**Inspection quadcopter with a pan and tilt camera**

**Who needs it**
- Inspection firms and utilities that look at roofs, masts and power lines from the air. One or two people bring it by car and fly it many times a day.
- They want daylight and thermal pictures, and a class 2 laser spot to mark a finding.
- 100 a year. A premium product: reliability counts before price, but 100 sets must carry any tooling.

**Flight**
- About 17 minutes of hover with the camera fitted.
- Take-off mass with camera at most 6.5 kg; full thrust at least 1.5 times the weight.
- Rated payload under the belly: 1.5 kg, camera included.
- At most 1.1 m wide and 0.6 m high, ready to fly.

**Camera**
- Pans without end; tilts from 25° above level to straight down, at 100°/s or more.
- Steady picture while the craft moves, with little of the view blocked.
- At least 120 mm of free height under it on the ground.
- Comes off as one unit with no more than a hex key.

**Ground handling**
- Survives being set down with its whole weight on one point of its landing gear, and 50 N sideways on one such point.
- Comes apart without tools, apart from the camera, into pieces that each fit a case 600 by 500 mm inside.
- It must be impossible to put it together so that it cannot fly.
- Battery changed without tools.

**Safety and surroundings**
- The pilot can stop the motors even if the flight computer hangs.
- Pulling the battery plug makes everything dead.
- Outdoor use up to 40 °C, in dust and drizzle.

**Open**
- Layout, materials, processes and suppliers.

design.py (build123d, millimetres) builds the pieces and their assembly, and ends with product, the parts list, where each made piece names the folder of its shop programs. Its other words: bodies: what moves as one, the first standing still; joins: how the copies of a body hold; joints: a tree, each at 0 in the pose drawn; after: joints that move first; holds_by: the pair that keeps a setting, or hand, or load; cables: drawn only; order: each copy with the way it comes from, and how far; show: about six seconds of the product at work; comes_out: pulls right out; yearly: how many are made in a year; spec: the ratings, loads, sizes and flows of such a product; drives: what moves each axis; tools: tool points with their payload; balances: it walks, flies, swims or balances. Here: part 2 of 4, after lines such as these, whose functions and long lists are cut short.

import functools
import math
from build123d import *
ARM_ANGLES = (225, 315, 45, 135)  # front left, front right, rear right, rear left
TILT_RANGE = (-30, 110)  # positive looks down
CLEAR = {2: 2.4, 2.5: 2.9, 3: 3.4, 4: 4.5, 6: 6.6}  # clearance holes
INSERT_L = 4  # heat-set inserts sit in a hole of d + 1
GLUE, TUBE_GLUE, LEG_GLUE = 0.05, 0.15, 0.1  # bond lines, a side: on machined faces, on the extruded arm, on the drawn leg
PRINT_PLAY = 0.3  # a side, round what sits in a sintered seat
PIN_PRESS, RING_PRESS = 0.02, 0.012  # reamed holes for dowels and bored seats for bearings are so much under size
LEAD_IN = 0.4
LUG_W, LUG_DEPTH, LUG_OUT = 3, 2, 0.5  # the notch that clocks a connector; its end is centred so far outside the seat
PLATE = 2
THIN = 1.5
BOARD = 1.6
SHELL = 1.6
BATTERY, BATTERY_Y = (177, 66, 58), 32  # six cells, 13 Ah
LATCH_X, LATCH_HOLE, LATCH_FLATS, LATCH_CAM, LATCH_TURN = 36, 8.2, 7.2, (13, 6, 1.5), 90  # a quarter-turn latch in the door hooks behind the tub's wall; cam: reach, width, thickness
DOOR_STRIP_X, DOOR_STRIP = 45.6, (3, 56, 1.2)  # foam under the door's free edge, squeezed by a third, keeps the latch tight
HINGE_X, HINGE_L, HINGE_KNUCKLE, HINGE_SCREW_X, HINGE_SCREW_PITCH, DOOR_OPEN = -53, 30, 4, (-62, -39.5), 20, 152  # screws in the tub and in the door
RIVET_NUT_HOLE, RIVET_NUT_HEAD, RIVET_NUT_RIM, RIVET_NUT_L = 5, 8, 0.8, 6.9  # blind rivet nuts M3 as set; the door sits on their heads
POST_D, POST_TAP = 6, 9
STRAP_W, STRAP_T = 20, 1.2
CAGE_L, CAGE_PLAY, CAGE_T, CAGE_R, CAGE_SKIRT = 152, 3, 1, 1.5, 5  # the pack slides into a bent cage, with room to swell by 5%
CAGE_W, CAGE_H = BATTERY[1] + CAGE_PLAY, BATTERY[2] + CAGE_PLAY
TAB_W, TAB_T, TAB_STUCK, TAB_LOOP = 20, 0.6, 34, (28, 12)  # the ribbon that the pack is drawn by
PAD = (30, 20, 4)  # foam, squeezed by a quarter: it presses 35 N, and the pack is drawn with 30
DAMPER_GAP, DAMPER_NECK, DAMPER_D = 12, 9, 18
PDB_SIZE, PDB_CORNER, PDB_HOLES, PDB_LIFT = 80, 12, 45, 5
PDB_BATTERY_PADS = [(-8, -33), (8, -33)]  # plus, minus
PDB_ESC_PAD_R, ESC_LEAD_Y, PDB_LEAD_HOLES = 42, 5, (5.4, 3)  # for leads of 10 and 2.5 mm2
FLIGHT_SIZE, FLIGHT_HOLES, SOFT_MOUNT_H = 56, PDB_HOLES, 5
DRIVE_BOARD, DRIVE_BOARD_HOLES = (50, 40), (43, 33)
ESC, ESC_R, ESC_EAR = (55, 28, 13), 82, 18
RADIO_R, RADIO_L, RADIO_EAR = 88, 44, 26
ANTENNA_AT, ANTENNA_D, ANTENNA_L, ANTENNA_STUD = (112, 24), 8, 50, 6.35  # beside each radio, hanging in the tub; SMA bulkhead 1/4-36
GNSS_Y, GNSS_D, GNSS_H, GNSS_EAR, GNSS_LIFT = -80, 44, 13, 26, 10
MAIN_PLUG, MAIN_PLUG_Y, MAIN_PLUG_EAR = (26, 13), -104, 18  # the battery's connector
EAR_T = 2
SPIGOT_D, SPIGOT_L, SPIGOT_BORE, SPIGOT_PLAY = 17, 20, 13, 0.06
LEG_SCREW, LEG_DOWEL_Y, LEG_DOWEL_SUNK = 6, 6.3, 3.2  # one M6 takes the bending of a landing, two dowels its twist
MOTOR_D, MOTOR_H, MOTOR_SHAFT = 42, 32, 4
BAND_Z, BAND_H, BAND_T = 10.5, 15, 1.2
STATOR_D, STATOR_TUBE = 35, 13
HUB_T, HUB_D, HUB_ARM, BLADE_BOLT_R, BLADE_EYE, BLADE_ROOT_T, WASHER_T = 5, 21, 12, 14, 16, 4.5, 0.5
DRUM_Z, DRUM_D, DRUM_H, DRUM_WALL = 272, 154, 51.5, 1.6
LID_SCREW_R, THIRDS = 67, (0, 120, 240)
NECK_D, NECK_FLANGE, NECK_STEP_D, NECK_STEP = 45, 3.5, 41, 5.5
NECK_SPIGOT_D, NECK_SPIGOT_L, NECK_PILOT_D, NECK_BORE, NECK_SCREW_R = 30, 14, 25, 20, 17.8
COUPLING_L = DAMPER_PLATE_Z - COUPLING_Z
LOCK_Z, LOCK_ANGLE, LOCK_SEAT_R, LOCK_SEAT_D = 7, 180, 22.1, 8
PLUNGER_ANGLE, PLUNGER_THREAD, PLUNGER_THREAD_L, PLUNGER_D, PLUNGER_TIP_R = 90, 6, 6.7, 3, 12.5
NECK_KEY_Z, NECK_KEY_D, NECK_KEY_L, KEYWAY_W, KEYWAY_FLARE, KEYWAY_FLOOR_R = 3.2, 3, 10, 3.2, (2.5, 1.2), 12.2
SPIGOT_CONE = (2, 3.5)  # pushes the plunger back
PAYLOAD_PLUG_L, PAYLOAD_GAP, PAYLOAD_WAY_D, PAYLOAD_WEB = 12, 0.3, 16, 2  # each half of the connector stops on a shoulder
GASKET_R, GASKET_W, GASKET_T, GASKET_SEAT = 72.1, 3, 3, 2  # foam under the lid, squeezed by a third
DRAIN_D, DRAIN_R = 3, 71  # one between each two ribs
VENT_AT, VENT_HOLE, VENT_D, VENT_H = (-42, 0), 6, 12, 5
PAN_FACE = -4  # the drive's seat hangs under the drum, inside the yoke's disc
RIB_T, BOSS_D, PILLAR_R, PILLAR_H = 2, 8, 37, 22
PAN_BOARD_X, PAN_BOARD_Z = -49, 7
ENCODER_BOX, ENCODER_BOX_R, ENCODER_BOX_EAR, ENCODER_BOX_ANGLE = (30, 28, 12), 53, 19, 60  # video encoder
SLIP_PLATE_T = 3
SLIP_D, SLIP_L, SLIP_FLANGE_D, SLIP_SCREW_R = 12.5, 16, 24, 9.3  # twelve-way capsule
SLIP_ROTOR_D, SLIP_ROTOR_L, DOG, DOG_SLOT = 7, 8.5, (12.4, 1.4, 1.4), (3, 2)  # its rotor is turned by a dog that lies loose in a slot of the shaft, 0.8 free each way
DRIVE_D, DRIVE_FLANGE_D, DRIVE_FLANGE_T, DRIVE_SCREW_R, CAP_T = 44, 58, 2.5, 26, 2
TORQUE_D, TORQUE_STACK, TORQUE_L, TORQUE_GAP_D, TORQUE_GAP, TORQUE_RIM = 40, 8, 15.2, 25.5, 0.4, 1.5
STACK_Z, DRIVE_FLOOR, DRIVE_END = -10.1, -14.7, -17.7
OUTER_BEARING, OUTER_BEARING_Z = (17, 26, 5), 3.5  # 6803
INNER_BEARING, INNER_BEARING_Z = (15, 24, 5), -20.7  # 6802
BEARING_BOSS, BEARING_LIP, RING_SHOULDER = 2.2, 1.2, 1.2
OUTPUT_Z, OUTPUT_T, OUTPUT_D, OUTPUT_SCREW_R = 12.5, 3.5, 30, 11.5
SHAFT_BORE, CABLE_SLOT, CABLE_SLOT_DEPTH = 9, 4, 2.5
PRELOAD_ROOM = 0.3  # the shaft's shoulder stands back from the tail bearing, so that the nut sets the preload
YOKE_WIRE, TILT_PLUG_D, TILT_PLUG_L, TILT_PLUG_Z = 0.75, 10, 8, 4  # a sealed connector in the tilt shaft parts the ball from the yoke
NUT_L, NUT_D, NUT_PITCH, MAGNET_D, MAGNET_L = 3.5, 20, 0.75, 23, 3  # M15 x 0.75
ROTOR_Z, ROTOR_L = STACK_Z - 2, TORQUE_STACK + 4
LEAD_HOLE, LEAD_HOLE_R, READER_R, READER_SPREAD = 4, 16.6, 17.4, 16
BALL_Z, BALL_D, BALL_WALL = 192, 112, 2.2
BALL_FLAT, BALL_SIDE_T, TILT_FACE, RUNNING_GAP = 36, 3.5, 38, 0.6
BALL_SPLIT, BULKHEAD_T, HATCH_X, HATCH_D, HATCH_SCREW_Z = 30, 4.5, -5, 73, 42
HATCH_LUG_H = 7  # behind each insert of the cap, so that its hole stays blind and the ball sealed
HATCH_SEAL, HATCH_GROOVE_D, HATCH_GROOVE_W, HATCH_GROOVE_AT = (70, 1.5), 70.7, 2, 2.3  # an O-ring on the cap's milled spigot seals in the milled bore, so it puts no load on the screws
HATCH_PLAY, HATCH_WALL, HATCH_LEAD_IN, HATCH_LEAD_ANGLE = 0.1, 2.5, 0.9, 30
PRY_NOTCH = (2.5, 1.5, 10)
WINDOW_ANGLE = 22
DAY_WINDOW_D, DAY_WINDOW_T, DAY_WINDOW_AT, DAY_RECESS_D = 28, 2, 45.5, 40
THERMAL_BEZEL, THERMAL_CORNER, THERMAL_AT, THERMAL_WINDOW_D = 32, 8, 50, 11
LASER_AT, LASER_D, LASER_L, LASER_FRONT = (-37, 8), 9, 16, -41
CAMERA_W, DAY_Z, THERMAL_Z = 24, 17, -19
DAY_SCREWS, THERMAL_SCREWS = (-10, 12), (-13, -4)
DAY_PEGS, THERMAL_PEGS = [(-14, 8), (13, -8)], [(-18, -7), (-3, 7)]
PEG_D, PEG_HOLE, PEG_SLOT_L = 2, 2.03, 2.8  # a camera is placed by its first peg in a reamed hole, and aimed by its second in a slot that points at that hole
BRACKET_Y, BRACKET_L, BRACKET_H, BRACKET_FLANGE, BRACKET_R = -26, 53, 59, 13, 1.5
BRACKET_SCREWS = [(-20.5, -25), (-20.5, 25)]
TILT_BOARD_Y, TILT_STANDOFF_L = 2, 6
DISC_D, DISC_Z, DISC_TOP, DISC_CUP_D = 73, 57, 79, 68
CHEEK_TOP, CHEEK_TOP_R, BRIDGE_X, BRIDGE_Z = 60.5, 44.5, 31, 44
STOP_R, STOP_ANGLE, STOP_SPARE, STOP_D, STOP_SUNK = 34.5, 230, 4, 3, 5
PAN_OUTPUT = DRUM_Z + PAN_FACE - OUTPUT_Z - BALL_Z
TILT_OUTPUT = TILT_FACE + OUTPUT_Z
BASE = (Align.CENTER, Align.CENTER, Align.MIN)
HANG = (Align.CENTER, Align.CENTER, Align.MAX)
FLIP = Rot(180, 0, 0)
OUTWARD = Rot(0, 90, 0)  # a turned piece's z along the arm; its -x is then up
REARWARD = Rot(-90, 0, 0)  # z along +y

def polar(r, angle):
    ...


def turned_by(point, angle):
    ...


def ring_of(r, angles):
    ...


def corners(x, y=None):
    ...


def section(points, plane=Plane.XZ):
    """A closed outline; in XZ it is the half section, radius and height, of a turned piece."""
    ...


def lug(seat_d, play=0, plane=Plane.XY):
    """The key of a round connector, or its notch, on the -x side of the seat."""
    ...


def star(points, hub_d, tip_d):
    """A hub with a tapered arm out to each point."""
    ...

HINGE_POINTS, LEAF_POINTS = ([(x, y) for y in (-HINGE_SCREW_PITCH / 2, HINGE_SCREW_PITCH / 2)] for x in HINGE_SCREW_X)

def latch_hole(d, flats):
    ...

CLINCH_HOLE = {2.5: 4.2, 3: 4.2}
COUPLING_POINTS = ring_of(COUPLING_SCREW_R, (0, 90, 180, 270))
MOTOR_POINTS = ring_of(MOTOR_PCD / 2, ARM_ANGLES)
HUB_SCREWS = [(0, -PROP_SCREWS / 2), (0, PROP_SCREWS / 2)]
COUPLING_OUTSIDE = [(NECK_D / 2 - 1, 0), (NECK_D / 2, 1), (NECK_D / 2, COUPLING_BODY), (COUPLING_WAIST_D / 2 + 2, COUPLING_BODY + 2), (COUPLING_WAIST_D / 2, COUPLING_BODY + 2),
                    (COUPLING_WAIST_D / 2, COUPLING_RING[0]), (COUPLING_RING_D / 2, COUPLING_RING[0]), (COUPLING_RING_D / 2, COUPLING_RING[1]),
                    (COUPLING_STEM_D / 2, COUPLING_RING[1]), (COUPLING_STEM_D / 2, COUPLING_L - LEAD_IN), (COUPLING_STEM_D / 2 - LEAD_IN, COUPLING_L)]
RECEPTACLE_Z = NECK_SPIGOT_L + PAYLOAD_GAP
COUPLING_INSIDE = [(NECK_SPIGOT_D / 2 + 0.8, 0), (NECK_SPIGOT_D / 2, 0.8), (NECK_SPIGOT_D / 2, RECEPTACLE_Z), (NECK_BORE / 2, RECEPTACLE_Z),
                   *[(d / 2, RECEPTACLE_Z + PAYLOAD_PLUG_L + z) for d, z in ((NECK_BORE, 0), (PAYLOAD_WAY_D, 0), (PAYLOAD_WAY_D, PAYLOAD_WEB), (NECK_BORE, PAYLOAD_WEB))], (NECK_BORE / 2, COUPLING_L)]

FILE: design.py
LOCK_SEAT, PLUNGER_SEAT = (Rot(0, 0, angle) * Pos(LOCK_SEAT_R, 0, LOCK_Z) * OUTWARD for angle in (LOCK_ANGLE, PLUNGER_ANGLE))


def make_payload_socket():
    with BuildPart() as socket:
        revolve(section(COUPLING_OUTSIDE + COUPLING_INSIDE[::-1]), Axis.Z)
        with Locations(*[(x, y, COUPLING_L) for x, y in COUPLING_POINTS]):
            Cylinder(3 / 2, POST_TAP, align=HANG, mode=Mode.SUBTRACT)
        for seat, d in ((LOCK_SEAT, CLEAR[4]), (PLUNGER_SEAT, PLUNGER_THREAD)):
            with Locations(seat):
                Cylinder(LOCK_SEAT_D / 2, 1, align=BASE, mode=Mode.SUBTRACT)
                Cylinder(d / 2, NECK_BORE / 2, align=HANG, mode=Mode.SUBTRACT)
        with Locations(Pos(0, 0, NECK_KEY_Z) * OUTWARD):
            Cylinder((NECK_KEY_D - PIN_PRESS) / 2, NECK_D, align=BASE, mode=Mode.SUBTRACT)
        extrude(lug(NECK_BORE, plane=Plane.XY.offset(RECEPTACLE_Z)), amount=LUG_DEPTH, mode=Mode.SUBTRACT)
    return socket.part


NECK_TOP = NECK_STEP + NECK_SPIGOT_L
NECK_SPIGOT_R = (NECK_SPIGOT_D - SPIGOT_PLAY) / 2
NECK_OUTSIDE = [(NECK_PILOT_D / 2 - LEAD_IN, -THIN), (NECK_PILOT_D / 2, LEAD_IN - THIN), (NECK_PILOT_D / 2, 0), (NECK_D / 2, 0), (NECK_D / 2, NECK_FLANGE), (NECK_STEP_D / 2, NECK_FLANGE),
                (NECK_STEP_D / 2, NECK_STEP), (NECK_SPIGOT_R, NECK_STEP), (NECK_SPIGOT_R, NECK_TOP - SPIGOT_CONE[1]), (NECK_SPIGOT_R - SPIGOT_CONE[0], NECK_TOP)]
NECK_INSIDE = [(PAYLOAD_WAY_D / 2, -THIN), (PAYLOAD_WAY_D / 2, NECK_TOP - PAYLOAD_PLUG_L), (NECK_BORE / 2, NECK_TOP - PAYLOAD_PLUG_L), (NECK_BORE / 2, NECK_TOP - LEAD_IN), (NECK_BORE / 2 + LEAD_IN, NECK_TOP)]
NECK_POINTS = ring_of(NECK_SCREW_R, THIRDS)


def keyway(plane):
    """The key's way down the spigot, with a flared mouth; the plane's y runs along the neck, from the spigot's root."""
    (long, wider), r = KEYWAY_FLARE, KEYWAY_W / 2
    side = [(r, NECK_KEY_Z - 0.4), (r, NECK_SPIGOT_L - long), (r + wider, NECK_SPIGOT_L), (r + wider, NECK_SPIGOT_L + KEYWAY_W)]
    with BuildSketch(plane) as outline:
        with BuildLine():
            Polyline(*side, *[(-x, y) for x, y in side[::-1]])
            ThreePointArc((-r, side[0][1]), (0, side[0][1] - r), side[0])
        make_face()
    return outline.sketch


def make_payload_neck():
    with BuildPart() as neck:
        revolve(section(NECK_OUTSIDE + NECK_INSIDE[::-1]), Axis.Z)
        with Locations(*NECK_POINTS):
            Cylinder(3 / 2, NECK_STEP, align=BASE, mode=Mode.SUBTRACT)
        for seat, d, floor in ((LOCK_SEAT, 4, NECK_BORE / 2 - 1), (PLUNGER_SEAT, CLEAR[PLUNGER_D], KEYWAY_FLOOR_R)):
            with Locations(Pos(0, 0, NECK_STEP) * seat):
                Cylinder(d / 2, LOCK_SEAT_R - floor, align=HANG, mode=Mode.SUBTRACT)
        extrude(keyway(Plane((KEYWAY_FLOOR_R, 0, NECK_STEP), x_dir=(0, 1, 0), z_dir=(1, 0, 0))), amount=NECK_D, dir=(1, 0, 0), mode=Mode.SUBTRACT)
        extrude(lug(NECK_BORE, plane=Plane.XY.offset(NECK_TOP)), amount=-LUG_DEPTH, mode=Mode.SUBTRACT)
    return neck.part


# ================================================================ drum
LID_POINTS = ring_of(LID_SCREW_R, THIRDS)
PILLAR_POINTS = ring_of(PILLAR_R, THIRDS)
SLIP_POINTS = ring_of(SLIP_SCREW_R, THIRDS)
DRIVE_POINTS = ring_of(DRIVE_SCREW_R, ARM_ANGLES)
CAP_POINTS = ring_of(DRIVE_SCREW_R, (90, 270))
OUTPUT_POINTS = ring_of(OUTPUT_SCREW_R, ARM_ANGLES)
PAN_BOARD_POINTS = [(PAN_BOARD_X + y, x) for x, y in corners(*DRIVE_BOARD_HOLES)]
ENCODER_BOX_POINTS = [turned_by((ENCODER_BOX_R, y), ENCODER_BOX_ANGLE) for y in (-ENCODER_BOX_EAR, ENCODER_BOX_EAR)]


def make_drum():
    inner = DRUM_D / 2 - DRUM_WALL
    with BuildPart() as drum:
        Cylinder(DRUM_D / 2, DRUM_H, align=BASE)
        fillet(drum.edges().sort_by(Axis.Z)[0], 1)
        with Locations((0, 0, DRUM_WALL)):
            Cylinder(inner, DRUM_H, align=BASE, mode=Mode.SUBTRACT)
        with Locations((0, 0, PAN_FACE)):
            Cylinder(DRIVE_FLANGE_D / 2 + 2, DRUM_WALL + 1 - PAN_FACE, align=BASE)  # seat of the pan drive
        rib = [(DRIVE_FLANGE_D / 2, 1), (inner + 1, 1), (inner + 1, DRUM_H), (LID_SCREW_R, DRUM_H), (LID_SCREW_R, DRUM_H - 10), (PILLAR_R, PILLAR_H - 8), (DRIVE_FLANGE_D / 2, DRUM_WALL + 1)]
        for angle in THIRDS:
            extrude(section(rib, Plane.XZ.rotated((0, 0, angle))), amount=RIB_T / 2, both=True)
        ledge, lip = DRUM_H - GASKET_SEAT, GASKET_R - PRINT_PLAY
        revolve(section([(lip, ledge), (inner, ledge), (inner, DRUM_H), (lip, DRUM_H)]), Axis.Z, mode=Mode.SUBTRACT)
        revolve(section([(lip, ledge), (inner + 1, ledge), (inner + 1, ledge - 2.4), (lip, ledge - 1.2)]), Axis.Z)
        with PolarLocations(DRAIN_R, 3, 60):
            Cylinder(DRAIN_D / 2, DRUM_WALL, align=BASE, mode=Mode.SUBTRACT)
        with Locations(*[(x, y, DRUM_H) for x, y in LID_POINTS]):
            Cylinder(BOSS_D / 2 + 0.5, 12, align=HANG)
            Cylinder((3 + 1) / 2, INSERT_L + 2, align=HANG, mode=Mode.SUBTRACT)
        for points, top in ((PILLAR_POINTS, PILLAR_H), (PAN_BOARD_POINTS + ENCODER_BOX_POINTS, PAN_BOARD_Z)):
            with Locations(*[(x, y, top) for x, y in points]):
                Cylinder(BOSS_D / 2 - 0.5, top - 1, align=HANG)
                Cylinder((2.5 + 1) / 2, INSERT_L + 1.2, align=HANG, mode=Mode.SUBTRACT)
        Cylinder(DRIVE_D / 2 + PRINT_PLAY, DRUM_H, mode=Mode.SUBTRACT)
        with Locations(*DRIVE_POINTS):
            Cylinder((2.5 + 1) / 2, PILLAR_H, mode=Mode.SUBTRACT)
    return drum.part


def make_drum_lid():
    with BuildPart() as lid:
        with BuildSketch():
            Circle(DRUM_D / 2)
            Circle(NECK_PILOT_D / 2 + 0.15, mode=Mode.SUBTRACT)
            for points, d in ((LID_POINTS + NECK_POINTS, CLEAR[3]), ([VENT_AT], VENT_HOLE)):
                with Locations(*points):
                    Circle(d / 2, mode=Mode.SUBTRACT)
        extrude(amount=THIN)
    return lid.part


def make_slip_ring_plate():
    with BuildPart() as plate:
        with BuildSketch():
            add(star(PILLAR_POINTS, SLIP_FLANGE_D + 2, BOSS_D))
            for points, d in (([(0, 0)], DOG[0] + 0.6), (PILLAR_POINTS, CLEAR[2.5]), (SLIP_POINTS, 2)):
                with Locations(*points):
                    Circle(d / 2, mode=Mode.SUBTRACT)
        extrude(amount=SLIP_PLATE_T)
    return plate.part


# ================================================================ direct drive
INNER_TOP = INNER_BEARING_Z + INNER_BEARING[2]
OUTER_TOP = OUTER_BEARING_Z + OUTER_BEARING[2]
STATOR_BORE_R = TORQUE_D / 2 + 0.025
INNER_SEAT_R, OUTER_SEAT_R = (INNER_BEARING[1] - RING_PRESS) / 2, (OUTER_BEARING[1] - RING_PRESS) / 2
HOUSING_OUTSIDE = [(INNER_SEAT_R + BEARING_BOSS, INNER_BEARING_Z), (INNER_SEAT_R + BEARING_BOSS, DRIVE_END), (DRIVE_D / 2 - 0.8, DRIVE_END), (DRIVE_D / 2, DRIVE_END + 0.8),
                   (DRIVE_D / 2, 0), (DRIVE_FLANGE_D / 2, 0), (DRIVE_FLANGE_D / 2, DRIVE_FLANGE_T)]
HOUSING_INSIDE = [(INNER_SEAT_R + 0.3, INNER_BEARING_Z), (INNER_SEAT_R, INNER_BEARING_Z + 0.5), (INNER_SEAT_R, INNER_TOP), (INNER_SEAT_R - BEARING_LIP, INNER_TOP),
                  (INNER_SEAT_R - BEARING_LIP, DRIVE_FLOOR), (TORQUE_D / 2 - 0.8, DRIVE_FLOOR), (TORQUE_D / 2 - 0.8, STACK_Z), (STATOR_BORE_R, STACK_Z),
                  (STATOR_BORE_R, DRIVE_FLANGE_T - LEAD_IN), (STATOR_BORE_R + LEAD_IN, DRIVE_FLANGE_T)]
READER_POINTS = ring_of(READER_R, (270 - READER_SPREAD, 270 + READER_SPREAD))
LEAD_POINT = polar(LEAD_HOLE_R, 215)


def make_drive_housing():
    with BuildPart() as housing:
        revolve(section(HOUSING_OUTSIDE + HOUSING_INSIDE[::-1]), Axis.Z)
        for points, d in ((DRIVE_POINTS, CLEAR[2.5]), (CAP_POINTS, 2)):
            with Locations(*points):
                Cylinder(d / 2, DRIVE_FLANGE_T, align=BASE, mode=Mode.SUBTRACT)
        for points, d in ((READER_POINTS, 2), ([LEAD_POINT], LEAD_HOLE)):
            with Locations(*[(x, y, DRIVE_END) for x, y in points]):
                Cylinder(d / 2, DRIVE_FLOOR - DRIVE_END, align=BASE, mode=Mode.SUBTRACT)
    return housing.part


CAP_TOP, CAP_SPIGOT_Z = DRIVE_FLANGE_T + CAP_T, DRIVE_FLANGE_T - 1.5
CAP_OUTSIDE = [(TORQUE_D / 2 - 0.3, CAP_SPIGOT_Z), (TORQUE_D / 2, CAP_SPIGOT_Z + 0.3), (TORQUE_D / 2, DRIVE_FLANGE_T), (DRIVE_FLANGE_D / 2, DRIVE_FLANGE_T), (DRIVE_FLANGE_D / 2, CAP_TOP),
               (OUTER_SEAT_R + BEARING_BOSS, CAP_TOP), (OUTER_SEAT_R + BEARING_BOSS, OUTER_TOP - 0.5)]
CAP_INSIDE = [(TORQUE_D / 2 - 1.2, CAP_SPIGOT_Z), (TORQUE_D / 2 - 1.2, DRIVE_FLANGE_T), (OUTER_SEAT_R - BEARING_LIP, DRIVE_FLANGE_T), (OUTER_SEAT_R - BEARING_LIP, OUTER_BEARING_Z),
              (OUTER_SEAT_R, OUTER_BEARING_Z), (OUTER_SEAT_R, OUTER_TOP - 1), (OUTER_SEAT_R + 0.3, OUTER_TOP - 0.5)]


def make_drive_cap():
    with BuildPart() as cap:
        revolve(section(CAP_OUTSIDE + CAP_INSIDE[::-1]), Axis.Z)
        for points, d in ((DRIVE_POINTS, CLEAR[2.5]), (CAP_POINTS, CLEAR[2])):
            with Locations(*points):
                Cylinder(d / 2, OUTER_TOP, align=BASE, mode=Mode.SUBTRACT)
    return cap.part


SHAFT_END = INNER_BEARING_Z - NUT_L
INNER_R, OUTER_R = INNER_BEARING[0] / 2, OUTER_BEARING[0] / 2
ROTOR_SEAT_R, TAIL_SHOULDER = OUTER_R - 0.02, INNER_TOP + PRELOAD_ROOM
THREAD_RELIEF, THREAD_RELIEF_R = 1.2, INNER_R - 0.6
SHAFT_OUTSIDE = [(INNER_R - 0.5, SHAFT_END), (INNER_R, SHAFT_END + 0.5), (INNER_R, TAIL_SHOULDER), (ROTOR_SEAT_R - LEAD_IN, TAIL_SHOULDER), (ROTOR_SEAT_R, TAIL_SHOULDER + LEAD_IN),
                 (ROTOR_SEAT_R, OUTER_BEARING_Z - 1), (OUTER_R, OUTER_BEARING_Z - 0.5), (OUTER_R, OUTER_TOP), (OUTER_R + RING_SHOULDER, OUTER_TOP),
                 (OUTER_R + RING_SHOULDER, OUTPUT_Z - OUTPUT_T), (OUTPUT_D / 2, OUTPUT_Z - OUTPUT_T), (OUTPUT_D / 2, OUTPUT_Z - LEAD_IN), (OUTPUT_D / 2 - LEAD_IN, OUTPUT_Z)]
TILT_PLUG_SEAT = TILT_PLUG_Z - TILT_PLUG_L
SHAFT_INSIDE = [(SHAFT_BORE / 2, SHAFT_END), (SHAFT_BORE / 2, TILT_PLUG_SEAT), (TILT_PLUG_D / 2, TILT_PLUG_SEAT), (TILT_PLUG_D / 2, OUTPUT_Z)]


def make_drive_shaft():
    with BuildPart() as shaft:
        revolve(section(SHAFT_OUTSIDE + SHAFT_INSIDE[::-1]), Axis.Z)
        with BuildSketch(Plane.XY.offset(INNER_BEARING_Z)):
            Circle(OUTER_R)
            Circle(THREAD_RELIEF_R, mode=Mode.SUBTRACT)
        extrude(amount=THREAD_RELIEF, mode=Mode.SUBTRACT)
        with Locations((0, 0, SHAFT_END)):
            Box(OUTPUT_D, *DOG_SLOT, align=BASE, mode=Mode.SUBTRACT)
        with Locations((0, 0, OUTPUT_Z)):
            Box(OUTPUT_D, CABLE_SLOT, CABLE_SLOT_DEPTH, align=(Align.MIN, Align.CENTER, Align.MAX), mode=Mode.SUBTRACT)
            with Locations(*OUTPUT_POINTS):
                Cylinder(2.5 / 2, OUTPUT_T, align=HANG, mode=Mode.SUBTRACT)
    return shaft.part


SPACER_L = OUTER_BEARING_Z - ROTOR_Z - ROTOR_L
SPACER_OUTSIDE = [(OUTER_R + RING_SHOULDER, 0), (OUTER_R + RING_SHOULDER, SPACER_L)]
SPACER_INSIDE = [(OUTER_R + GLUE, 0), (OUTER_R + GLUE, SPACER_L - 0.3), (OUTER_R + GLUE + 0.3, SPACER_L)]


def make_rotor_spacer():
    with BuildPart() as spacer:
        revolve(section(SPACER_OUTSIDE + SPACER_INSIDE[::-1]), Axis.Z)
    return spacer.part


NUT_OUTSIDE = [(NUT_D / 2 - 0.02, 0), (NUT_D / 2 - 0.02, MAGNET_L), (INNER_R + RING_SHOULDER, MAGNET_L), (INNER_R + RING_SHOULDER, NUT_L)]
NUT_SLOT = (2, 1)


def make_drive_nut():
    with BuildPart() as nut:
        revolve(section([(INNER_R, 0), *NUT_OUTSIDE, (INNER_R, NUT_L)]), Axis.Z)
        Box(2 * NUT_D, *NUT_SLOT, align=BASE, mode=Mode.SUBTRACT)  # for the pin spanner
    return nut.part


# ================================================================ yoke and ball
BALL_R = BALL_D / 2
CHEEK_X = BALL_FLAT + RUNNING_GAP
DAY_PLANE = Plane((0, 0, 0), x_dir=(1, 0, 0), z_dir=(0, *polar(1, 180 - WINDOW_ANGLE)))
THERMAL_PLANE = Plane((0, 0, 0), x_dir=(1, 0, 0), z_dir=(0, *polar(1, 180 + WINDOW_ANGLE)))
TILT_PLACE = Pos(TILT_FACE, 0, 0) * OUTWARD * Rot(0, 0, 180)  # the shaft's cable slot points up
HATCH_POINTS = [(0, -HATCH_SCREW_Z), (0, HATCH_SCREW_Z)]
HATCH_SEAT = BALL_SPLIT + 2.5
YOKE_SEAT, DISC_SEAT = TILT_OUTPUT + 2, PAN_OUTPUT - 3


def cheek_outline():
    """Half section of the yoke's arm about the pan axis: the ball's own curve, then its tangent up to the disc."""
    touch = math.degrees(math.atan2(CHEEK_TOP, CHEEK_TOP_R) - math.acos(BALL_R / math.hypot(CHEEK_TOP, CHEEK_TOP_R)))
    with BuildSketch(Plane.XZ.rotated((0, 0, -90))) as outline:
        with BuildLine():
            CenterArc((0, 0), BALL_R, -90, 90 + touch)
            Polyline(polar(BALL_R, touch), (CHEEK_TOP_R, CHEEK_TOP), (0, CHEEK_TOP), (0, -BALL_R))
        make_face()
    return outline.sketch


def make_yoke():
    rim = DRIVE_FLANGE_D / 2 + 1.5
    with BuildPart() as yoke:
        revolve(cheek_outline(), Axis.Z, 180)
        keep = [(CHEEK_X, -BALL_D), (BALL_D, -BALL_D), (BALL_D, BALL_D), (BRIDGE_X, BALL_D), (BRIDGE_X, DISC_Z - 8), (CHEEK_X, BRIDGE_Z)]
        extrude(section(keep), amount=BALL_D, both=True, mode=Mode.INTERSECT)
        with Locations((0, 0, DISC_Z)):
            Cylinder(DISC_D / 2, DISC_TOP - DISC_Z, align=BASE)
        cup = [(0, PAN_OUTPUT), (OUTPUT_D / 2 + PRINT_PLAY, PAN_OUTPUT), (OUTPUT_D / 2 + PRINT_PLAY, PAN_OUTPUT + 2), (OUTPUT_D / 2 + 3, PAN_OUTPUT + 2), (OUTPUT_D / 2 + 3, DISC_SEAT),
               (DISC_CUP_D / 2, DISC_SEAT), (DISC_CUP_D / 2, DISC_TOP), (0, DISC_TOP)]
        revolve(section(cup), Axis.Z, mode=Mode.SUBTRACT)
        room = [(BALL_FLAT, 0), (BALL_FLAT, rim), (TILT_FACE + 5.5, rim), (TILT_FACE + 7.5, rim - 3), (TILT_OUTPUT - 3, rim - 9), (TILT_OUTPUT - 3, OUTPUT_D / 2 + PRINT_PLAY), (TILT_OUTPUT, OUTPUT_D / 2 + PRINT_PLAY), (TILT_OUTPUT, 0)]
        revolve(section(room, Plane.XY), Axis.X, mode=Mode.SUBTRACT)
        duct = [(0, PAN_OUTPUT + 3), (0, PAN_OUTPUT - 1.5), (OUTPUT_D / 2 + 3, DISC_SEAT - 0.5), (30, DISC_Z + 1.5), (35, 54.5), (CHEEK_X + 1.6, 47), (CHEEK_X + 1.6, 28), (TILT_FACE + 6, 10), (TILT_OUTPUT + 0.8, 5),
                (TILT_OUTPUT + 0.8, 13), (49, 23), (45.5, 33), (43, 47), (40, 56), (35, DISC_SEAT - 1), (DISC_CUP_D / 2 - 1, DISC_SEAT + 1), (DISC_CUP_D / 2 - 1, PAN_OUTPUT + 3)]
        extrude(section(duct), amount=CABLE_SLOT / 2, both=True, mode=Mode.SUBTRACT)
        with BuildSketch(Plane.YZ.offset(BALL_FLAT)):
            with BuildLine(mode=Mode.PRIVATE) as path:
                CenterArc((0, 0), STOP_R, STOP_ANGLE + TILT_RANGE[0] - STOP_SPARE, TILT_RANGE[1] - TILT_RANGE[0] + 2 * STOP_SPARE)
            SlotArc(path.wire(), STOP_D + 1)
        extrude(amount=3.3, mode=Mode.SUBTRACT)
        for seat in (Pos(YOKE_SEAT, 0, 0) * OUTWARD, Pos(0, 0, DISC_SEAT) * FLIP):
            with Locations(seat):
                with Locations(*OUTPUT_POINTS):
                    Cylinder(CLEAR[2.5] / 2, 8, mode=Mode.SUBTRACT)
                    Cylinder(5.4 / 2, 6, align=BASE, mode=Mode.SUBTRACT)
    return yoke.part


@functools.cache
def ball_body(wall):
    """The sphere with its flat toward the yoke; with wall, the room inside."""
    with BuildPart() as body:
        Sphere(BALL_R - wall, rotation=(0, 90, 0))
        split(bisect_by=Plane.YZ.offset(BALL_FLAT - BALL_SIDE_T * bool(wall)), keep=Keep.BOTTOM)
    return body.part


def make_ball_front():
    with BuildPart() as solid_parts:  # what stays solid inside the shell
        with Locations(Pos(0, BALL_SPLIT - BULKHEAD_T, 0) * REARWARD):
            Cylinder(BALL_D, BALL_R, align=BASE)
        with BuildSketch(Plane.XZ.offset(-BALL_SPLIT)):
            with Locations(*[(x, z + math.copysign(BOSS_D / 2, z)) for x, z in HATCH_POINTS]):
                SlotOverall(2 * BOSS_D, BOSS_D, rotation=90)
        extrude(amount=HATCH_LUG_H)
        with Locations(DAY_PLANE.offset(DAY_WINDOW_AT - 2)):
            Cylinder(DAY_RECESS_D / 2 + 1, BALL_R, align=BASE)
        with BuildSketch(THERMAL_PLANE.offset(THERMAL_AT - 2)):
            RectangleRounded(THERMAL_BEZEL + 4, THERMAL_BEZEL + 4, THERMAL_CORNER + 2)
        extrude(amount=BALL_R)
        for (x, z), y, d in [(p, BRACKET_Y, BOSS_D) for p in BRACKET_SCREWS] + [(LASER_AT, LASER_FRONT + LASER_L + 1.5, LASER_D + 4)]:
            with Locations(Pos(x, y, z) * REARWARD):
                Cylinder(d / 2, BALL_R, align=HANG)
        with Locations(Pos(BALL_FLAT, *polar(STOP_R, STOP_ANGLE)) * OUTWARD):
            Cylinder(BOSS_D / 2, 7, align=HANG)
    with BuildPart() as room:
        add(ball_body(BALL_WALL))
        add(solid_parts.part, mode=Mode.SUBTRACT)
    with BuildPart() as shell:
        add(ball_body(0))
        split(bisect_by=Plane.XZ.offset(-BALL_SPLIT), keep=Keep.TOP)
        add(room.part, mode=Mode.SUBTRACT)
        with Locations(TILT_PLACE):
            Cylinder(DRIVE_FLANGE_D / 2, TILT_FACE - BALL_FLAT + 1, align=HANG)
            Cylinder(DRIVE_D / 2 + PRINT_PLAY, 14, mode=Mode.SUBTRACT)
            with Locations(*DRIVE_POINTS):
                Cylinder((2.5 + 1) / 2, INSERT_L + 0.5, align=HANG, mode=Mode.SUBTRACT)
        with Locations(Pos(BALL_FLAT, *polar(STOP_R, STOP_ANGLE)) * OUTWARD):
            Cylinder(STOP_D / 2 + GLUE, STOP_SUNK, align=HANG, mode=Mode.SUBTRACT)
        with Locations(Pos(HATCH_X, BALL_SPLIT, 0) * REARWARD):
            Cylinder(HATCH_D / 2, BULKHEAD_T + 0.5, align=HANG, mode=Mode.SUBTRACT)
            Cone(HATCH_D / 2, HATCH_D / 2 + HATCH_LEAD_IN * math.tan(math.radians(HATCH_LEAD_ANGLE)), HATCH_LEAD_IN, align=HANG, mode=Mode.SUBTRACT)
        for points, y, depth in ((HATCH_POINTS, BALL_SPLIT, INSERT_L + 1), (BRACKET_SCREWS, BRACKET_Y, INSERT_L + 2)):
            with Locations(*[Pos(x, y, z) * REARWARD for x, z in points]):
                Cylinder((2.5 + 1) / 2, depth, align=HANG, mode=Mode.SUBTRACT)
        glass, front = DAY_WINDOW_D / 2 + PRINT_PLAY, DAY_WINDOW_AT + DAY_WINDOW_T
        rim = math.sqrt(BALL_R**2 - DAY_RECESS_D**2 / 4)
        recess = [(0, DAY_WINDOW_AT - 3), (glass - 2, DAY_WINDOW_AT - 3), (glass - 2, DAY_WINDOW_AT), (glass, DAY_WINDOW_AT), (glass, front + 0.5), (glass + 2.5, front + 0.5),
                  (DAY_RECESS_D / 2 + 0.4, rim + 0.5), (DAY_RECESS_D / 2 + 0.4, BALL_R + 1), (0, BALL_R + 1)]
        revolve(section(recess, Plane((0, 0, 0), x_dir=(1, 0, 0), z_dir=-DAY_PLANE.y_dir)), Axis((0, 0, 0), DAY_PLANE.z_dir), mode=Mode.SUBTRACT)
        with BuildSketch(THERMAL_PLANE.offset(THERMAL_AT)):
            RectangleRounded(THERMAL_BEZEL + 0.6, THERMAL_BEZEL + 0.6, THERMAL_CORNER + 0.3)
        extrude(amount=10, mode=Mode.SUBTRACT)
        with Locations(THERMAL_PLANE.offset(THERMAL_AT)):
            Cylinder(THERMAL_WINDOW_D / 2 + 3, 8, mode=Mode.SUBTRACT)
        with Locations(Pos(LASER_AT[0], LASER_FRONT + LASER_L, LASER_AT[1]) * REARWARD):
            Cylinder(LASER_D / 2 + PRINT_PLAY, BALL_R, align=HANG, mode=Mode.SUBTRACT)
            Cylinder(LASER_D / 2 - 2, 4, mode=Mode.SUBTRACT)
    return shell.part

def make_ball_cap():  # the rear of the ball
    lip, foot = HATCH_D / 2 - HATCH_PLAY, 0.3 - BULKHEAD_T
    with BuildPart() as room:
        add(ball_body(BALL_WALL))
        split(bisect_by=Plane.XZ.offset(-HATCH_SEAT - 0.5), keep=Keep.BOTTOM)
        with Locations(*[Pos(x, BALL_SPLIT, z) * REARWARD for x, z in HATCH_POINTS]):
            Cylinder(BOSS_D / 2 + 0.5, BALL_R, align=BASE, mode=Mode.SUBTRACT)
    with BuildPart() as cap:
        add(ball_body(0))
        split(bisect_by=Plane.XZ.offset(-BALL_SPLIT), keep=Keep.BOTTOM)
        add(room.part, mode=Mode.SUBTRACT)
        spigot = [(0, 0), (lip, 0), (lip, foot + 0.3), (lip - 0.3, foot), (0, foot)]
        revolve(section([(HATCH_X + r, BALL_SPLIT + y) for r, y in spigot], Plane.XY), Axis((HATCH_X, 0, 0), (0, 1, 0)))
        with Locations(Pos(HATCH_X, BALL_SPLIT, 0) * REARWARD):
            Cylinder(lip - HATCH_WALL, 2 * BULKHEAD_T, mode=Mode.SUBTRACT)
        with BuildSketch(Plane((HATCH_X, BALL_SPLIT - HATCH_GROOVE_AT, 0), z_dir=(0, 1, 0))):
            Circle(HATCH_D / 2)
            Circle(HATCH_GROOVE_D / 2, mode=Mode.SUBTRACT)
        extrude(amount=HATCH_GROOVE_W / 2, both=True, mode=Mode.SUBTRACT)
        with Locations((PRY_NOTCH[0] - math.sqrt(BALL_R**2 - BALL_SPLIT**2), BALL_SPLIT, 0)):
            Box(*PRY_NOTCH, align=(Align.MAX, Align.MIN, Align.CENTER), mode=Mode.SUBTRACT)
        with Locations(*[Pos(x, HATCH_SEAT, z) * REARWARD for x, z in HATCH_POINTS]):
            Cylinder(CLEAR[2.5] / 2, 8, mode=Mode.SUBTRACT)
            Cylinder(5.4 / 2, 12, align=BASE, mode=Mode.SUBTRACT)
    return cap.part


def make_thermal_bezel():
    with BuildPart() as bezel:
        with BuildSketch():
            RectangleRounded(THERMAL_BEZEL, THERMAL_BEZEL, THERMAL_CORNER)
            Circle(THERMAL_WINDOW_D / 2 + 0.1, mode=Mode.SUBTRACT)
        extrude(amount=PLATE)
    return bezel.part


CAMERA_POINTS = [(y, DAY_Z) for y in DAY_SCREWS] + [(y, THERMAL_Z) for y in THERMAL_SCREWS]
PEG_POINTS, PEG_SLOT_POINTS = ([(y, height + z) for (y, z), height in zip(pegs, (DAY_Z, THERMAL_Z))] for pegs in zip(DAY_PEGS, THERMAL_PEGS))
TILT_BOARD_POINTS = [(TILT_BOARD_Y + y, z) for y, z in corners(*DRIVE_BOARD_HOLES)]
BRACKET_X = -CAMERA_W / 2


def peg_slots():
    with BuildSketch() as slots:
        for (hole_y, hole_z), (y, z) in zip(PEG_POINTS, PEG_SLOT_POINTS):
            with Locations((y, z)):
                SlotOverall(PEG_SLOT_L, PEG_HOLE, rotation=math.degrees(math.atan2(z - hole_z, y - hole_y)))
    return slots.sketch


def make_camera_bracket():
    back, tip = BRACKET_X - THIN, BRACKET_X - BRACKET_FLANGE
    with BuildPart() as bracket:
        with BuildSketch() as angle:
            Polygon((tip, BRACKET_Y), (BRACKET_X, BRACKET_Y), (BRACKET_X, BRACKET_Y + BRACKET_L), (back, BRACKET_Y + BRACKET_L), (back, BRACKET_Y + THIN), (tip, BRACKET_Y + THIN), align=None)
            fillet(angle.vertices().sort_by_distance((BRACKET_X, BRACKET_Y))[0], BRACKET_R + THIN)
            fillet(angle.vertices().sort_by_distance((back, BRACKET_Y + THIN))[0], BRACKET_R)
        extrude(amount=BRACKET_H / 2, both=True)
        with BuildSketch(Plane.YZ.offset(BRACKET_X)):
            for points, d in ((CAMERA_POINTS, CLEAR[2]), (PEG_POINTS, PEG_HOLE), (TILT_BOARD_POINTS, CLINCH_HOLE[2.5])):
                with Locations(*points):
                    Circle(d / 2)
            add(peg_slots())
        extrude(amount=-THIN, mode=Mode.SUBTRACT)
        with BuildSketch(Plane.XZ.offset(-BRACKET_Y)):
            with Locations(*BRACKET_SCREWS):
                Circle(CLEAR[2.5] / 2)
        extrude(amount=-THIN, mode=Mode.SUBTRACT)
    return bracket.part


# ================================================================ bare boards
def bare_board(size, holes, hole_d, bevel=0):
    with BuildPart() as board:
        with BuildSketch() as outline:
            Rectangle(*size)
            chamfer(outline.vertices(), bevel) if bevel else fillet(outline.vertices(), 3)
            with Locations(*holes):
                Circle(hole_d / 2, mode=Mode.SUBTRACT)
        extrude(amount=BOARD)
    return board.part


PDB_ESC_PADS = [turned_by((PDB_ESC_PAD_R, y), a) for a in ARM_ANGLES for y in (-ESC_LEAD_Y, ESC_LEAD_Y)]  # plus, minus


def make_power_board():
    with BuildPart() as board:
        add(bare_board((PDB_SIZE, PDB_SIZE), corners(PDB_HOLES), 3.2, PDB_CORNER))
        for points, d in zip((PDB_BATTERY_PADS, PDB_ESC_PADS), PDB_LEAD_HOLES):
            with Locations(*points):
                Cylinder(d / 2, BOARD, align=BASE, mode=Mode.SUBTRACT)
    return board.part


def make_flight_board():
    return bare_board((FLIGHT_SIZE, FLIGHT_SIZE), corners(FLIGHT_HOLES), 3.2)


def make_drive_board():
    return bare_board(DRIVE_BOARD, corners(*DRIVE_BOARD_HOLES), 2.7)


def make_tilt_board():
    return make_drive_board()


# ================================================================ bought: fasteners and seals
def screw(d, length, head):
    with BuildPart() as body:
        revolve(section([(0, -length), (0.38 * d, -length), (d / 2, 0.12 * d - length), (d / 2, 0), *head, (0, head[-1][1])]), Axis.Z)
        with BuildSketch(Plane.XY.offset(head[-1][1])):
            RegularPolygon(0.33 * d, 6, major_radius=False)
        extrude(amount=-0.55 * head[-1][1], mode=Mode.SUBTRACT)
    return body.part


@functools.cache
def cap_screw(d, length):  # ISO 4762
    r = {2: 3.8, 2.5: 4.5, 3: 5.5, 4: 7}[d] / 2
    return screw(d, length, [(r, 0), (r, 0.9 * d), (r - 0.1 * d, d)])


@functools.cache
def button_screw(d, length):  # ISO 7380
    r, k = {2.5: (4.7 / 2, 1.4), 3: (5.7 / 2, 1.65), 6: (10.5 / 2, 3.3)}[d]
    return screw(d, length, [(r, 0), (r, 0.15 * k), (0.91 * r, 0.4 * k), (0.7 * r, 0.75 * k), (0.42 * r, k)])


SCREWS = {  # standard, thread, length: where it is used
    ("ISO7380", 2.5, 5): ["Cheek screw"],
    ("ISO7380", 2.5, 6): ["Drum screw", "Disc screw", "Bracket screw", "Ball cap screw", "Tilt board screw"],
    ("ISO7380", 2.5, 8): ["Drive screw"],
    ("ISO7380", 3, 5): ["Flight board screw"],
    ("ISO7380", 3, 6): ["Satellite screw", "Neck screw"],
    ("ISO7380", 3, 8): ["Cover post screw", "Cover screw", "Tray post screw", "Tub screw", "Leg plate screw", "Payload socket screw", "Cage screw", "Block bolt", "Leaf screw"],
    ("ISO7380", 3, 10): ["Hub screw", "Guide screw", "Hinge screw", "Unit screw"],
    ("ISO7380", 3, 12): ["Blade bolt"],
    ("ISO7380", 3, 14): ["Power board screw"],
    ("ISO7380", LEG_SCREW, 10): ["Leg socket screw"],
    ("ISO4762", 2, 4): ["Drive cap screw", "Reader screw", "Latch screw"],
    ("ISO4762", 2, 5): ["Camera screw", "Slip ring screw"],
    ("ISO4762", 3, 6): ["Lid screw"],
    ("ISO4762", 3, 8): ["Motor screw"],
    ("ISO4762", 3, 18): ["Leg plate bolt"],
    ("ISO4762", 4, 12): ["Lock screw"],
}
SCREW_OF = {name: size for size, names in SCREWS.items() for name in names}


def listed_screw(name):
    standard, d, length = SCREW_OF[name]
    return button_screw(d, length) if standard == "ISO7380" else cap_screw(d, length)


@functools.cache
def sleeve(outside, bore, length, align=BASE, edge=0):
    with BuildPart() as body:
        Cylinder(outside / 2, length, align=align)
        if bore:
            Cylinder(bore / 2, length, align=align, mode=Mode.SUBTRACT)
        if edge:
            chamfer(body.edges().filter_by(GeomType.CIRCLE), edge)
    return body.part


@functools.cache
def make_lock_nut():  # ISO 10511 M3
    with BuildPart() as nut:
        with BuildSketch():
            RegularPolygon(5.5 / 2, 6, major_radius=False)
        extrude(amount=2.4)
        Cylinder(5.2 / 2, 4, align=BASE)
        Cylinder(3 / 2, 4, align=BASE, mode=Mode.SUBTRACT)
    return nut.part


def o_ring(bore, cord):
    with BuildPart() as ring:
        Torus((bore + cord) / 2, cord / 2)
    return ring.part


def bearing_ring(size, outer):
    bore, outside, width = size
    return sleeve(outside, bore + 3.4, width, BASE, 0.3) if outer else sleeve(bore + 2.9, bore, width, BASE, 0.3)


def make_damper():
    neck, lip = DAMPER_NECK / 2, DAMPER_NECK / 2 + 1.2
    half = [(lip - 1.4, -THIN - 2), (lip, -THIN - 0.6), (lip, -THIN), (neck, -THIN), (neck, 0), (lip + 0.5, 0), (DAMPER_D / 2, DAMPER_GAP / 3)]
    with BuildPart() as damper:
        bore = [(2, DAMPER_GAP + THIN + 2), (2, DAMPER_GAP - 1.5), (DAMPER_D / 2 - 2, DAMPER_GAP / 2), (2, 1.5), (2, -THIN - 2)]
        revolve(section(half + [(r, DAMPER_GAP - z) for r, z in half[::-1]] + bore), Axis.Z)
    return damper.part


def bush(hole, wall, length):
    """A rubber bush that lines a cable hole; the flange bears on z = 0, and a barb catches behind the wall."""
    r = hole / 2
    with BuildPart() as body:
        revolve(section([(r - wall, -length - 0.8), (r - 0.1, -length - 0.8), (r + 0.4, -length), (r, -length), (r, 0), (r + wall, 0), (r + wall, 1), (r - wall / 2, 1), (r - wall, 1 - wall / 2)]), Axis.Z)
    return body.part


RIVET_NUT_NECK, DOOR_FACE = -3.2, RIVET_NUT_RIM + PLATE


def make_rivet_nut():
    with BuildPart() as nut:  # drawn without the fold that it gets behind the wall
        revolve(section([(1.85, RIVET_NUT_RIM), (RIVET_NUT_HEAD / 2, RIVET_NUT_RIM), (RIVET_NUT_HEAD / 2, 0), (RIVET_NUT_HOLE / 2, 0), (RIVET_NUT_HOLE / 2, 0.4 - RIVET_NUT_L), (RIVET_NUT_HOLE / 2 - 0.4, -RIVET_NUT_L),
                         (3 / 2, -RIVET_NUT_L), (3 / 2, RIVET_NUT_NECK), (1.85, RIVET_NUT_NECK)]), Axis.Z)
    return nut.part


LATCH_SPINDLE, LATCH_SQUARE, LATCH_BACK = 4.5, 3, -SHELL - LATCH_CAM[2]


def make_latch_housing():
    """In the door's plane, on the latch's axis: it is pushed into the door from outside, and snaps in behind it."""
    with BuildPart() as housing:
        with Locations((0, 0, DOOR_FACE)):
            Cylinder(13 / 2, 1.5, align=BASE)
        with BuildSketch(Plane.XY.offset(DOOR_FACE)):
            add(latch_hole(LATCH_HOLE - 0.2, LATCH_FLATS - 0.2))
        extrude(amount=0.1 - DOOR_FACE - SHELL)
        barb = [(LATCH_HOLE / 2 - 0.3, RIVET_NUT_RIM), (LATCH_HOLE / 2 + 0.4, RIVET_NUT_RIM), (LATCH_HOLE / 2 - 0.3, RIVET_NUT_RIM - 2)]
        for side in (-1, 1):
            extrude(section([(side * y, z) for y, z in barb], Plane.YZ), amount=1.2, both=True)
        Cylinder(LATCH_SPINDLE / 2 + 0.05, 4 * DOOR_FACE, mode=Mode.SUBTRACT)
    return housing.part


def make_latch_wing():
    """Wing and spindle; the spindle's tapped, square end takes the cam."""
    with BuildPart() as wing:
        with Locations((0, 0, -SHELL)):
            Cylinder(LATCH_SPINDLE / 2, SHELL + DOOR_FACE + 1.6, align=BASE)
            Box(LATCH_SQUARE, LATCH_SQUARE, LATCH_CAM[2] - 0.1, align=HANG)
        with Locations((0, 0, DOOR_FACE + 1.6)):
            Cylinder(5, 1, align=BASE)
            Box(16, 2.4, 5, align=BASE)
        fillet(wing.edges().group_by(Axis.Z)[-1].filter_by(Axis.Y), 3)
        with Locations((0, 0, LATCH_BACK)):
            Cylinder(2 / 2, 5.5, align=BASE, mode=Mode.SUBTRACT)
    return wing.part


def make_latch_cam():
    reach, width, thick = LATCH_CAM
    with BuildPart() as cam:
        with BuildSketch(Plane.XY.offset(LATCH_BACK)):
            SlotCenterPoint(((reach - width / 2) / 2, 0), (0, 0), width)
            Rectangle(LATCH_SQUARE + 0.05, LATCH_SQUARE + 0.05, mode=Mode.SUBTRACT)
        extrude(amount=thick)
    return cam.part


def hinge_leaf(moving):
    """In the door's plane: the fixed leaf lies on the tub's rivet nuts and carries the pin, the other lies on the door."""
    side, points, underside = (1, LEAF_POINTS, DOOR_FACE) if moving else (-1, HINGE_POINTS, RIVET_NUT_RIM)
    reach, r = abs(points[0][0] - HINGE_X) + 4.5, HINGE_KNUCKLE / 2
    with BuildPart() as leaf:
        with Locations((HINGE_X + side * reach / 2, 0, underside)):
            Box(reach, HINGE_L, THIN, align=BASE)
        with Locations(*[(x, y, underside) for x, y in points]):
            Cylinder(CLEAR[3] / 2, THIN, align=BASE, mode=Mode.SUBTRACT)
        with Locations(Pos(HINGE_X, 0, DOOR_FACE) * REARWARD):
            if moving:
                Cylinder(r + 0.2, HINGE_L, mode=Mode.SUBTRACT)
                Cylinder(r + 0.2, HINGE_L / 2)
                Cylinder(r / 2 + 0.05, HINGE_L, mode=Mode.SUBTRACT)
            else:
                Cylinder(r, HINGE_L)
                Cylinder(r + 0.4, HINGE_L / 2 + 0.2, mode=Mode.SUBTRACT)
                Cylinder(r / 2, HINGE_L)
    return leaf.part


def make_soft_mount():
    with BuildPart() as mount:
        Cylinder(7 / 2, SOFT_MOUNT_H, align=BASE)
        Cylinder(3 / 2, 6, align=HANG)
        with Locations((0, 0, SOFT_MOUNT_H)):
            Cylinder(3 / 2, 4, align=HANG, mode=Mode.SUBTRACT)
    return mount.part


# ================================================================ bought: outrunner motor
MOTOR_FOOT, TUBE_TOP, ROTOR_BEARING = 5, 26, (4, 9, 4)  # two bearings 684
BAND_TOP = BAND_Z + BAND_H


def make_motor_base():
    rim, seat, wide = MOTOR_D / 2 - 0.4, ROTOR_BEARING[1] / 2, ROTOR_BEARING[2]
    with BuildPart() as base:
        revolve(section([(seat, 0), (rim - 3, 0), (rim - 3, 2.5), (rim, 6.5), (rim, BAND_Z - 0.6), (rim - 1.2, BAND_Z - 0.6), (rim - 1.2, 7), (rim - 4, MOTOR_FOOT), (STATOR_TUBE / 2, MOTOR_FOOT),
                         (STATOR_TUBE / 2, TUBE_TOP), (seat, TUBE_TOP), (seat, TUBE_TOP - wide), (seat - 0.8, TUBE_TOP - wide), (seat - 0.8, wide), (seat, wide)]), Axis.Z)
        with PolarLocations(MOTOR_D / 2, 4):
            Box(22, 9.5, 7, align=BASE, mode=Mode.SUBTRACT)  # cooling slots; the leads leave by one
        with Locations(*MOTOR_POINTS):
            Cylinder(3 / 2, MOTOR_FOOT, align=BASE, mode=Mode.SUBTRACT)
    return base.part


def make_motor_stator():
    with BuildPart() as stator:
        with BuildSketch(Plane.XY.offset(BAND_Z + 0.5)):
            Circle(STATOR_D / 2)
            Circle(STATOR_D / 2 - 1.2, mode=Mode.SUBTRACT)
            with PolarLocations(STATOR_D / 2, 12, 15):
                Rectangle(4, 1.6, mode=Mode.SUBTRACT)
            with PolarLocations(STATOR_D / 2 - 5, 12):
                Rectangle(9, 2.4)
            Circle(STATOR_TUBE / 2 + 2.2)
            Circle(STATOR_TUBE / 2, mode=Mode.SUBTRACT)
        extrude(amount=BAND_H - 1)
        with BuildSketch(Plane.XY.offset(BAND_Z - 2)):
            with PolarLocations(0, 12):
                Polygon((9.2, -2), (15.8, -3.6), (15.8, 3.6), (9.2, 2), align=None)  # the coils
        extrude(amount=BAND_H + 3.2)
    return stator.part


def make_motor_ring():
    with BuildPart() as ring:
        with BuildSketch(Plane.XY.offset(BAND_Z)):
            Circle(MOTOR_D / 2)
            Circle(MOTOR_D / 2 - BAND_T, mode=Mode.SUBTRACT)
            with PolarLocations(STATOR_D / 2 + 1.5, 14):
                Rectangle(2.4, 6.4)  # magnets
        extrude(amount=BAND_H)
    return ring.part


def make_motor_cap():
    rim, seat = MOTOR_D / 2, HUB_D / 2
    with BuildPart() as cap:
        revolve(section([(rim, BAND_TOP), (rim, BAND_TOP + 1.2), (rim - 2, BAND_TOP + 3.4), (seat + 1, MOTOR_H - 0.8), (seat, MOTOR_H), (MOTOR_SHAFT / 2, MOTOR_H), (MOTOR_SHAFT / 2, TUBE_TOP + 0.4),
                         (8.5, TUBE_TOP + 0.4), (9, BAND_TOP + 3), (rim - 4, BAND_TOP + 2), (rim - 2, BAND_TOP)]), Axis.Z)
        with PolarLocations(15.3, 6, 30):
            Cylinder(3.6, 2 * MOTOR_H, mode=Mode.SUBTRACT)  # vents
        with Locations(*HUB_SCREWS):
            Cylinder(3 / 2, 2 * MOTOR_H, mode=Mode.SUBTRACT)
    return cap.part


def make_motor_shaft():
    with BuildPart() as shaft:
        with Locations((0, 0, -1.8)):
            Cylinder(MOTOR_SHAFT / 2, MOTOR_H + 6, align=BASE)
        chamfer(shaft.edges().filter_by(GeomType.CIRCLE), 0.3)
        with Locations((0, 0, -0.2)):
            Cylinder(7 / 2, 0.6, align=HANG)  # its circlip
    return shaft.part


# ================================================================ bought: frameless torque motor, encoder and slip ring
def make_torque_stator():
    with BuildPart() as stack:
        Cylinder(TORQUE_D / 2, TORQUE_STACK, align=BASE)
        chamfer(stack.edges().filter_by(GeomType.CIRCLE), 0.2)
        Cylinder(TORQUE_GAP_D / 2, TORQUE_STACK, align=BASE, mode=Mode.SUBTRACT)
        with PolarLocations(TORQUE_GAP_D / 2, 12):
            Box(2.4, 1.2, TORQUE_STACK, align=BASE, mode=Mode.SUBTRACT)
    return stack.part


def make_torque_winding():
    """The coil ends on one face of the stack."""
    tall, outer, inner = (TORQUE_L - TORQUE_STACK) / 2, TORQUE_D / 2 - TORQUE_RIM, TORQUE_GAP_D / 2 + 1.3
    with BuildPart() as winding:
        revolve(section([(inner, 0), (outer, 0), (outer, tall - 1), (outer - 1, tall), (inner + 1, tall), (inner, tall - 1)]), Axis.Z)
        with Locations((0, 0, tall)):
            with PolarLocations((outer + inner) / 2, 12):
                Box(outer - inner + 2, 0.8, 1.5 * tall, mode=Mode.SUBTRACT)
    return winding.part


def make_torque_rotor():
    outer = TORQUE_GAP_D / 2 - TORQUE_GAP
    with BuildPart() as rotor:
        add(sleeve(2 * outer, OUTER_BEARING[0], ROTOR_L))
        with PolarLocations(outer, 14):
            Box(4, 0.5, ROTOR_L, align=BASE, mode=Mode.SUBTRACT)
    return rotor.part


def make_encoder_reader():
    """In the drive's own coordinates: a foot on the housing's end, and a nose that looks at the magnet ring."""
    with BuildPart() as reader:
        with BuildSketch(Plane.XY.offset(DRIVE_END)):
            with BuildLine(mode=Mode.PRIVATE) as path:
                CenterArc((0, 0), READER_R, 270 - READER_SPREAD, 2 * READER_SPREAD)
            SlotArc(path.wire(), 5.6)
            with Locations(*READER_POINTS):
                Circle(CLEAR[2] / 2, mode=Mode.SUBTRACT)
        extrude(amount=-THIN)
        back, heel, nose = -READER_R - 2.4, -READER_R + 2.4, -MAGNET_D / 2 - 0.5
        tower = [(back, DRIVE_END), (heel, DRIVE_END), (heel, SHAFT_END + MAGNET_L), (nose, SHAFT_END + MAGNET_L), (nose, SHAFT_END), (back, SHAFT_END)]
        extrude(section(tower, Plane.YZ), amount=2.3, both=True)
    return reader.part


def make_slip_ring_body():
    with BuildPart() as body:
        Cylinder(SLIP_FLANGE_D / 2, THIN, align=BASE)
        Cylinder(SLIP_D / 2, THIN + SLIP_L, align=BASE)
        Cylinder(SLIP_ROTOR_D / 2 + 0.05, SLIP_L - 2, align=BASE, mode=Mode.SUBTRACT)
        with Locations(*SLIP_POINTS):
            Cylinder(CLEAR[2] / 2, THIN, align=BASE, mode=Mode.SUBTRACT)
    return body.part


def make_slip_ring_rotor():
    with BuildPart() as rotor:
        with Locations((0, 0, -SLIP_ROTOR_L)):
            Cylinder(SLIP_ROTOR_D / 2, SLIP_ROTOR_L + SLIP_L - 2.1, align=BASE)
        with Locations((0, 0, PAN_FACE - SHAFT_END - PILLAR_H - SLIP_PLATE_T)):
            Box(*DOG, align=HANG)
    return rotor.part


# ================================================================ bought: electrics and optics
def cased_unit(size, ears, hole, fins=0):
    """An electronic unit in its case, with two screw ears."""
    with BuildPart() as case:
        with BuildSketch():
            RectangleRounded(*size[:2], 2.5)
        extrude(amount=size[2])
        chamfer(case.edges().group_by(Axis.Z)[-1], 0.8)
        with BuildSketch():
            SlotCenterPoint((0, 0), ears[1], 7.5)
            with Locations(*ears):
                Circle(hole / 2, mode=Mode.SUBTRACT)
        extrude(amount=EAR_T)
        if fins:
            with Locations((4, 0, size[2])):
                with GridLocations(0, (size[1] - 4) / fins, 1, fins):
                    Box(size[0] - 18, 2, 3, align=HANG, mode=Mode.SUBTRACT)
    return case.part


def make_speed_controller():
    return cased_unit(ESC, [(0, -ESC_EAR), (0, ESC_EAR)], CLEAR[3], fins=6)


RADIO_SIZES = {"Telemetry radio": (26, 10), "Control receiver": (22, 8), "Video transmitter": (32, 14)}


def radio(name):
    return cased_unit((RADIO_L, *RADIO_SIZES[name]), [(-RADIO_EAR, 0), (RADIO_EAR, 0)], CLEAR[3], fins=6 * (name == "Video transmitter"))


def make_video_encoder():
    return cased_unit(ENCODER_BOX, [(0, -ENCODER_BOX_EAR), (0, ENCODER_BOX_EAR)], CLEAR[2.5], fins=6)


def make_satellite_receiver():
    with BuildPart() as puck:
        Cylinder(GNSS_D / 2, GNSS_H, align=BASE)
        fillet(puck.edges().sort_by(Axis.Z)[-1], 4)
        with BuildSketch():
            SlotCenterPoint((0, 0), (0, GNSS_EAR), 7.5)
            with GridLocations(0, 2 * GNSS_EAR, 1, 2):
                Circle(CLEAR[3] / 2, mode=Mode.SUBTRACT)
        extrude(amount=EAR_T)
    return puck.part


def make_battery():
    with BuildPart() as pack:
        Box(*BATTERY, align=BASE)
        fillet(pack.edges(), 3)
    return pack.part


def make_strap():
    """It is stuck to the cage's sides and end stop, and closes over the pack's end behind the door."""
    long, wide = BATTERY[0] + CAGE_T, CAGE_W + 2 * CAGE_T
    with BuildPart() as strap:
        with BuildSketch(Plane.XY.offset(BATTERY[2] / 2)):
            with Locations((-CAGE_T / 2, 0)):
                RectangleRounded(long + 2 * STRAP_T, wide + 2 * STRAP_T, 4 + STRAP_T)
                RectangleRounded(long, wide, 4, mode=Mode.SUBTRACT)
        extrude(amount=STRAP_W / 2, both=True)
    return strap.part


def make_pad():
    with BuildPart() as pad:
        Box(*PAD, align=HANG)
        chamfer(pad.edges().group_by(Axis.Z)[0].filter_by(Axis.Y), 2.5)
    return pad.part


def make_door_strip():
    with BuildPart() as strip:
        Box(*DOOR_STRIP, align=HANG)
    return strip.part


def make_pull_tab():
    """Origin as the pack's: a ribbon stuck on its top, with a loop for a finger behind the door."""
    end, top, (long, high) = BATTERY[0] / 2, BATTERY[2], TAB_LOOP
    with BuildPart() as tab:
        with BuildSketch(Plane.XZ):
            with Locations((end + long / 2 + 1, top + TAB_T - high / 2)):
                SlotOverall(long, high)
                SlotOverall(long - 2 * TAB_T, high - 2 * TAB_T, mode=Mode.SUBTRACT)
            with Locations((end - TAB_STUCK, top)):
                Rectangle(TAB_STUCK + long / 2, TAB_T, align=(Align.MIN, Align.MIN))
        extrude(amount=TAB_W / 2, both=True)
    return tab.part


ANTENNA_STUD_L, SMA_PITCH = 7, 0.7


def make_antenna():
    with BuildPart() as antenna:
        Cylinder(ANTENNA_D / 2, ANTENNA_L, align=HANG)
        fillet(antenna.edges().sort_by(Axis.Z)[0], 3)
        Cylinder(ANTENNA_STUD / 2, ANTENNA_STUD_L, align=BASE)
    return antenna.part


MAIN_PINS, MAIN_PIN_D, MAIN_DOWN, MAIN_UP, MAIN_PLUG_L, MAIN_NOSE, MAIN_SHROUD = 12, 6, 10, 5, 20, 8.5, 1.2


def plug_nose(inset, z):
    """The outline by which the battery's plug enters its socket; two bevelled corners let it in one way round only."""
    with BuildSketch(Plane.XY.offset(z)) as outline:
        Rectangle(MAIN_PLUG[0] - 2 * inset, MAIN_PLUG[1] - 2 * inset)
        chamfer(outline.vertices().group_by(Axis.X)[-1], 3)
    return outline.sketch
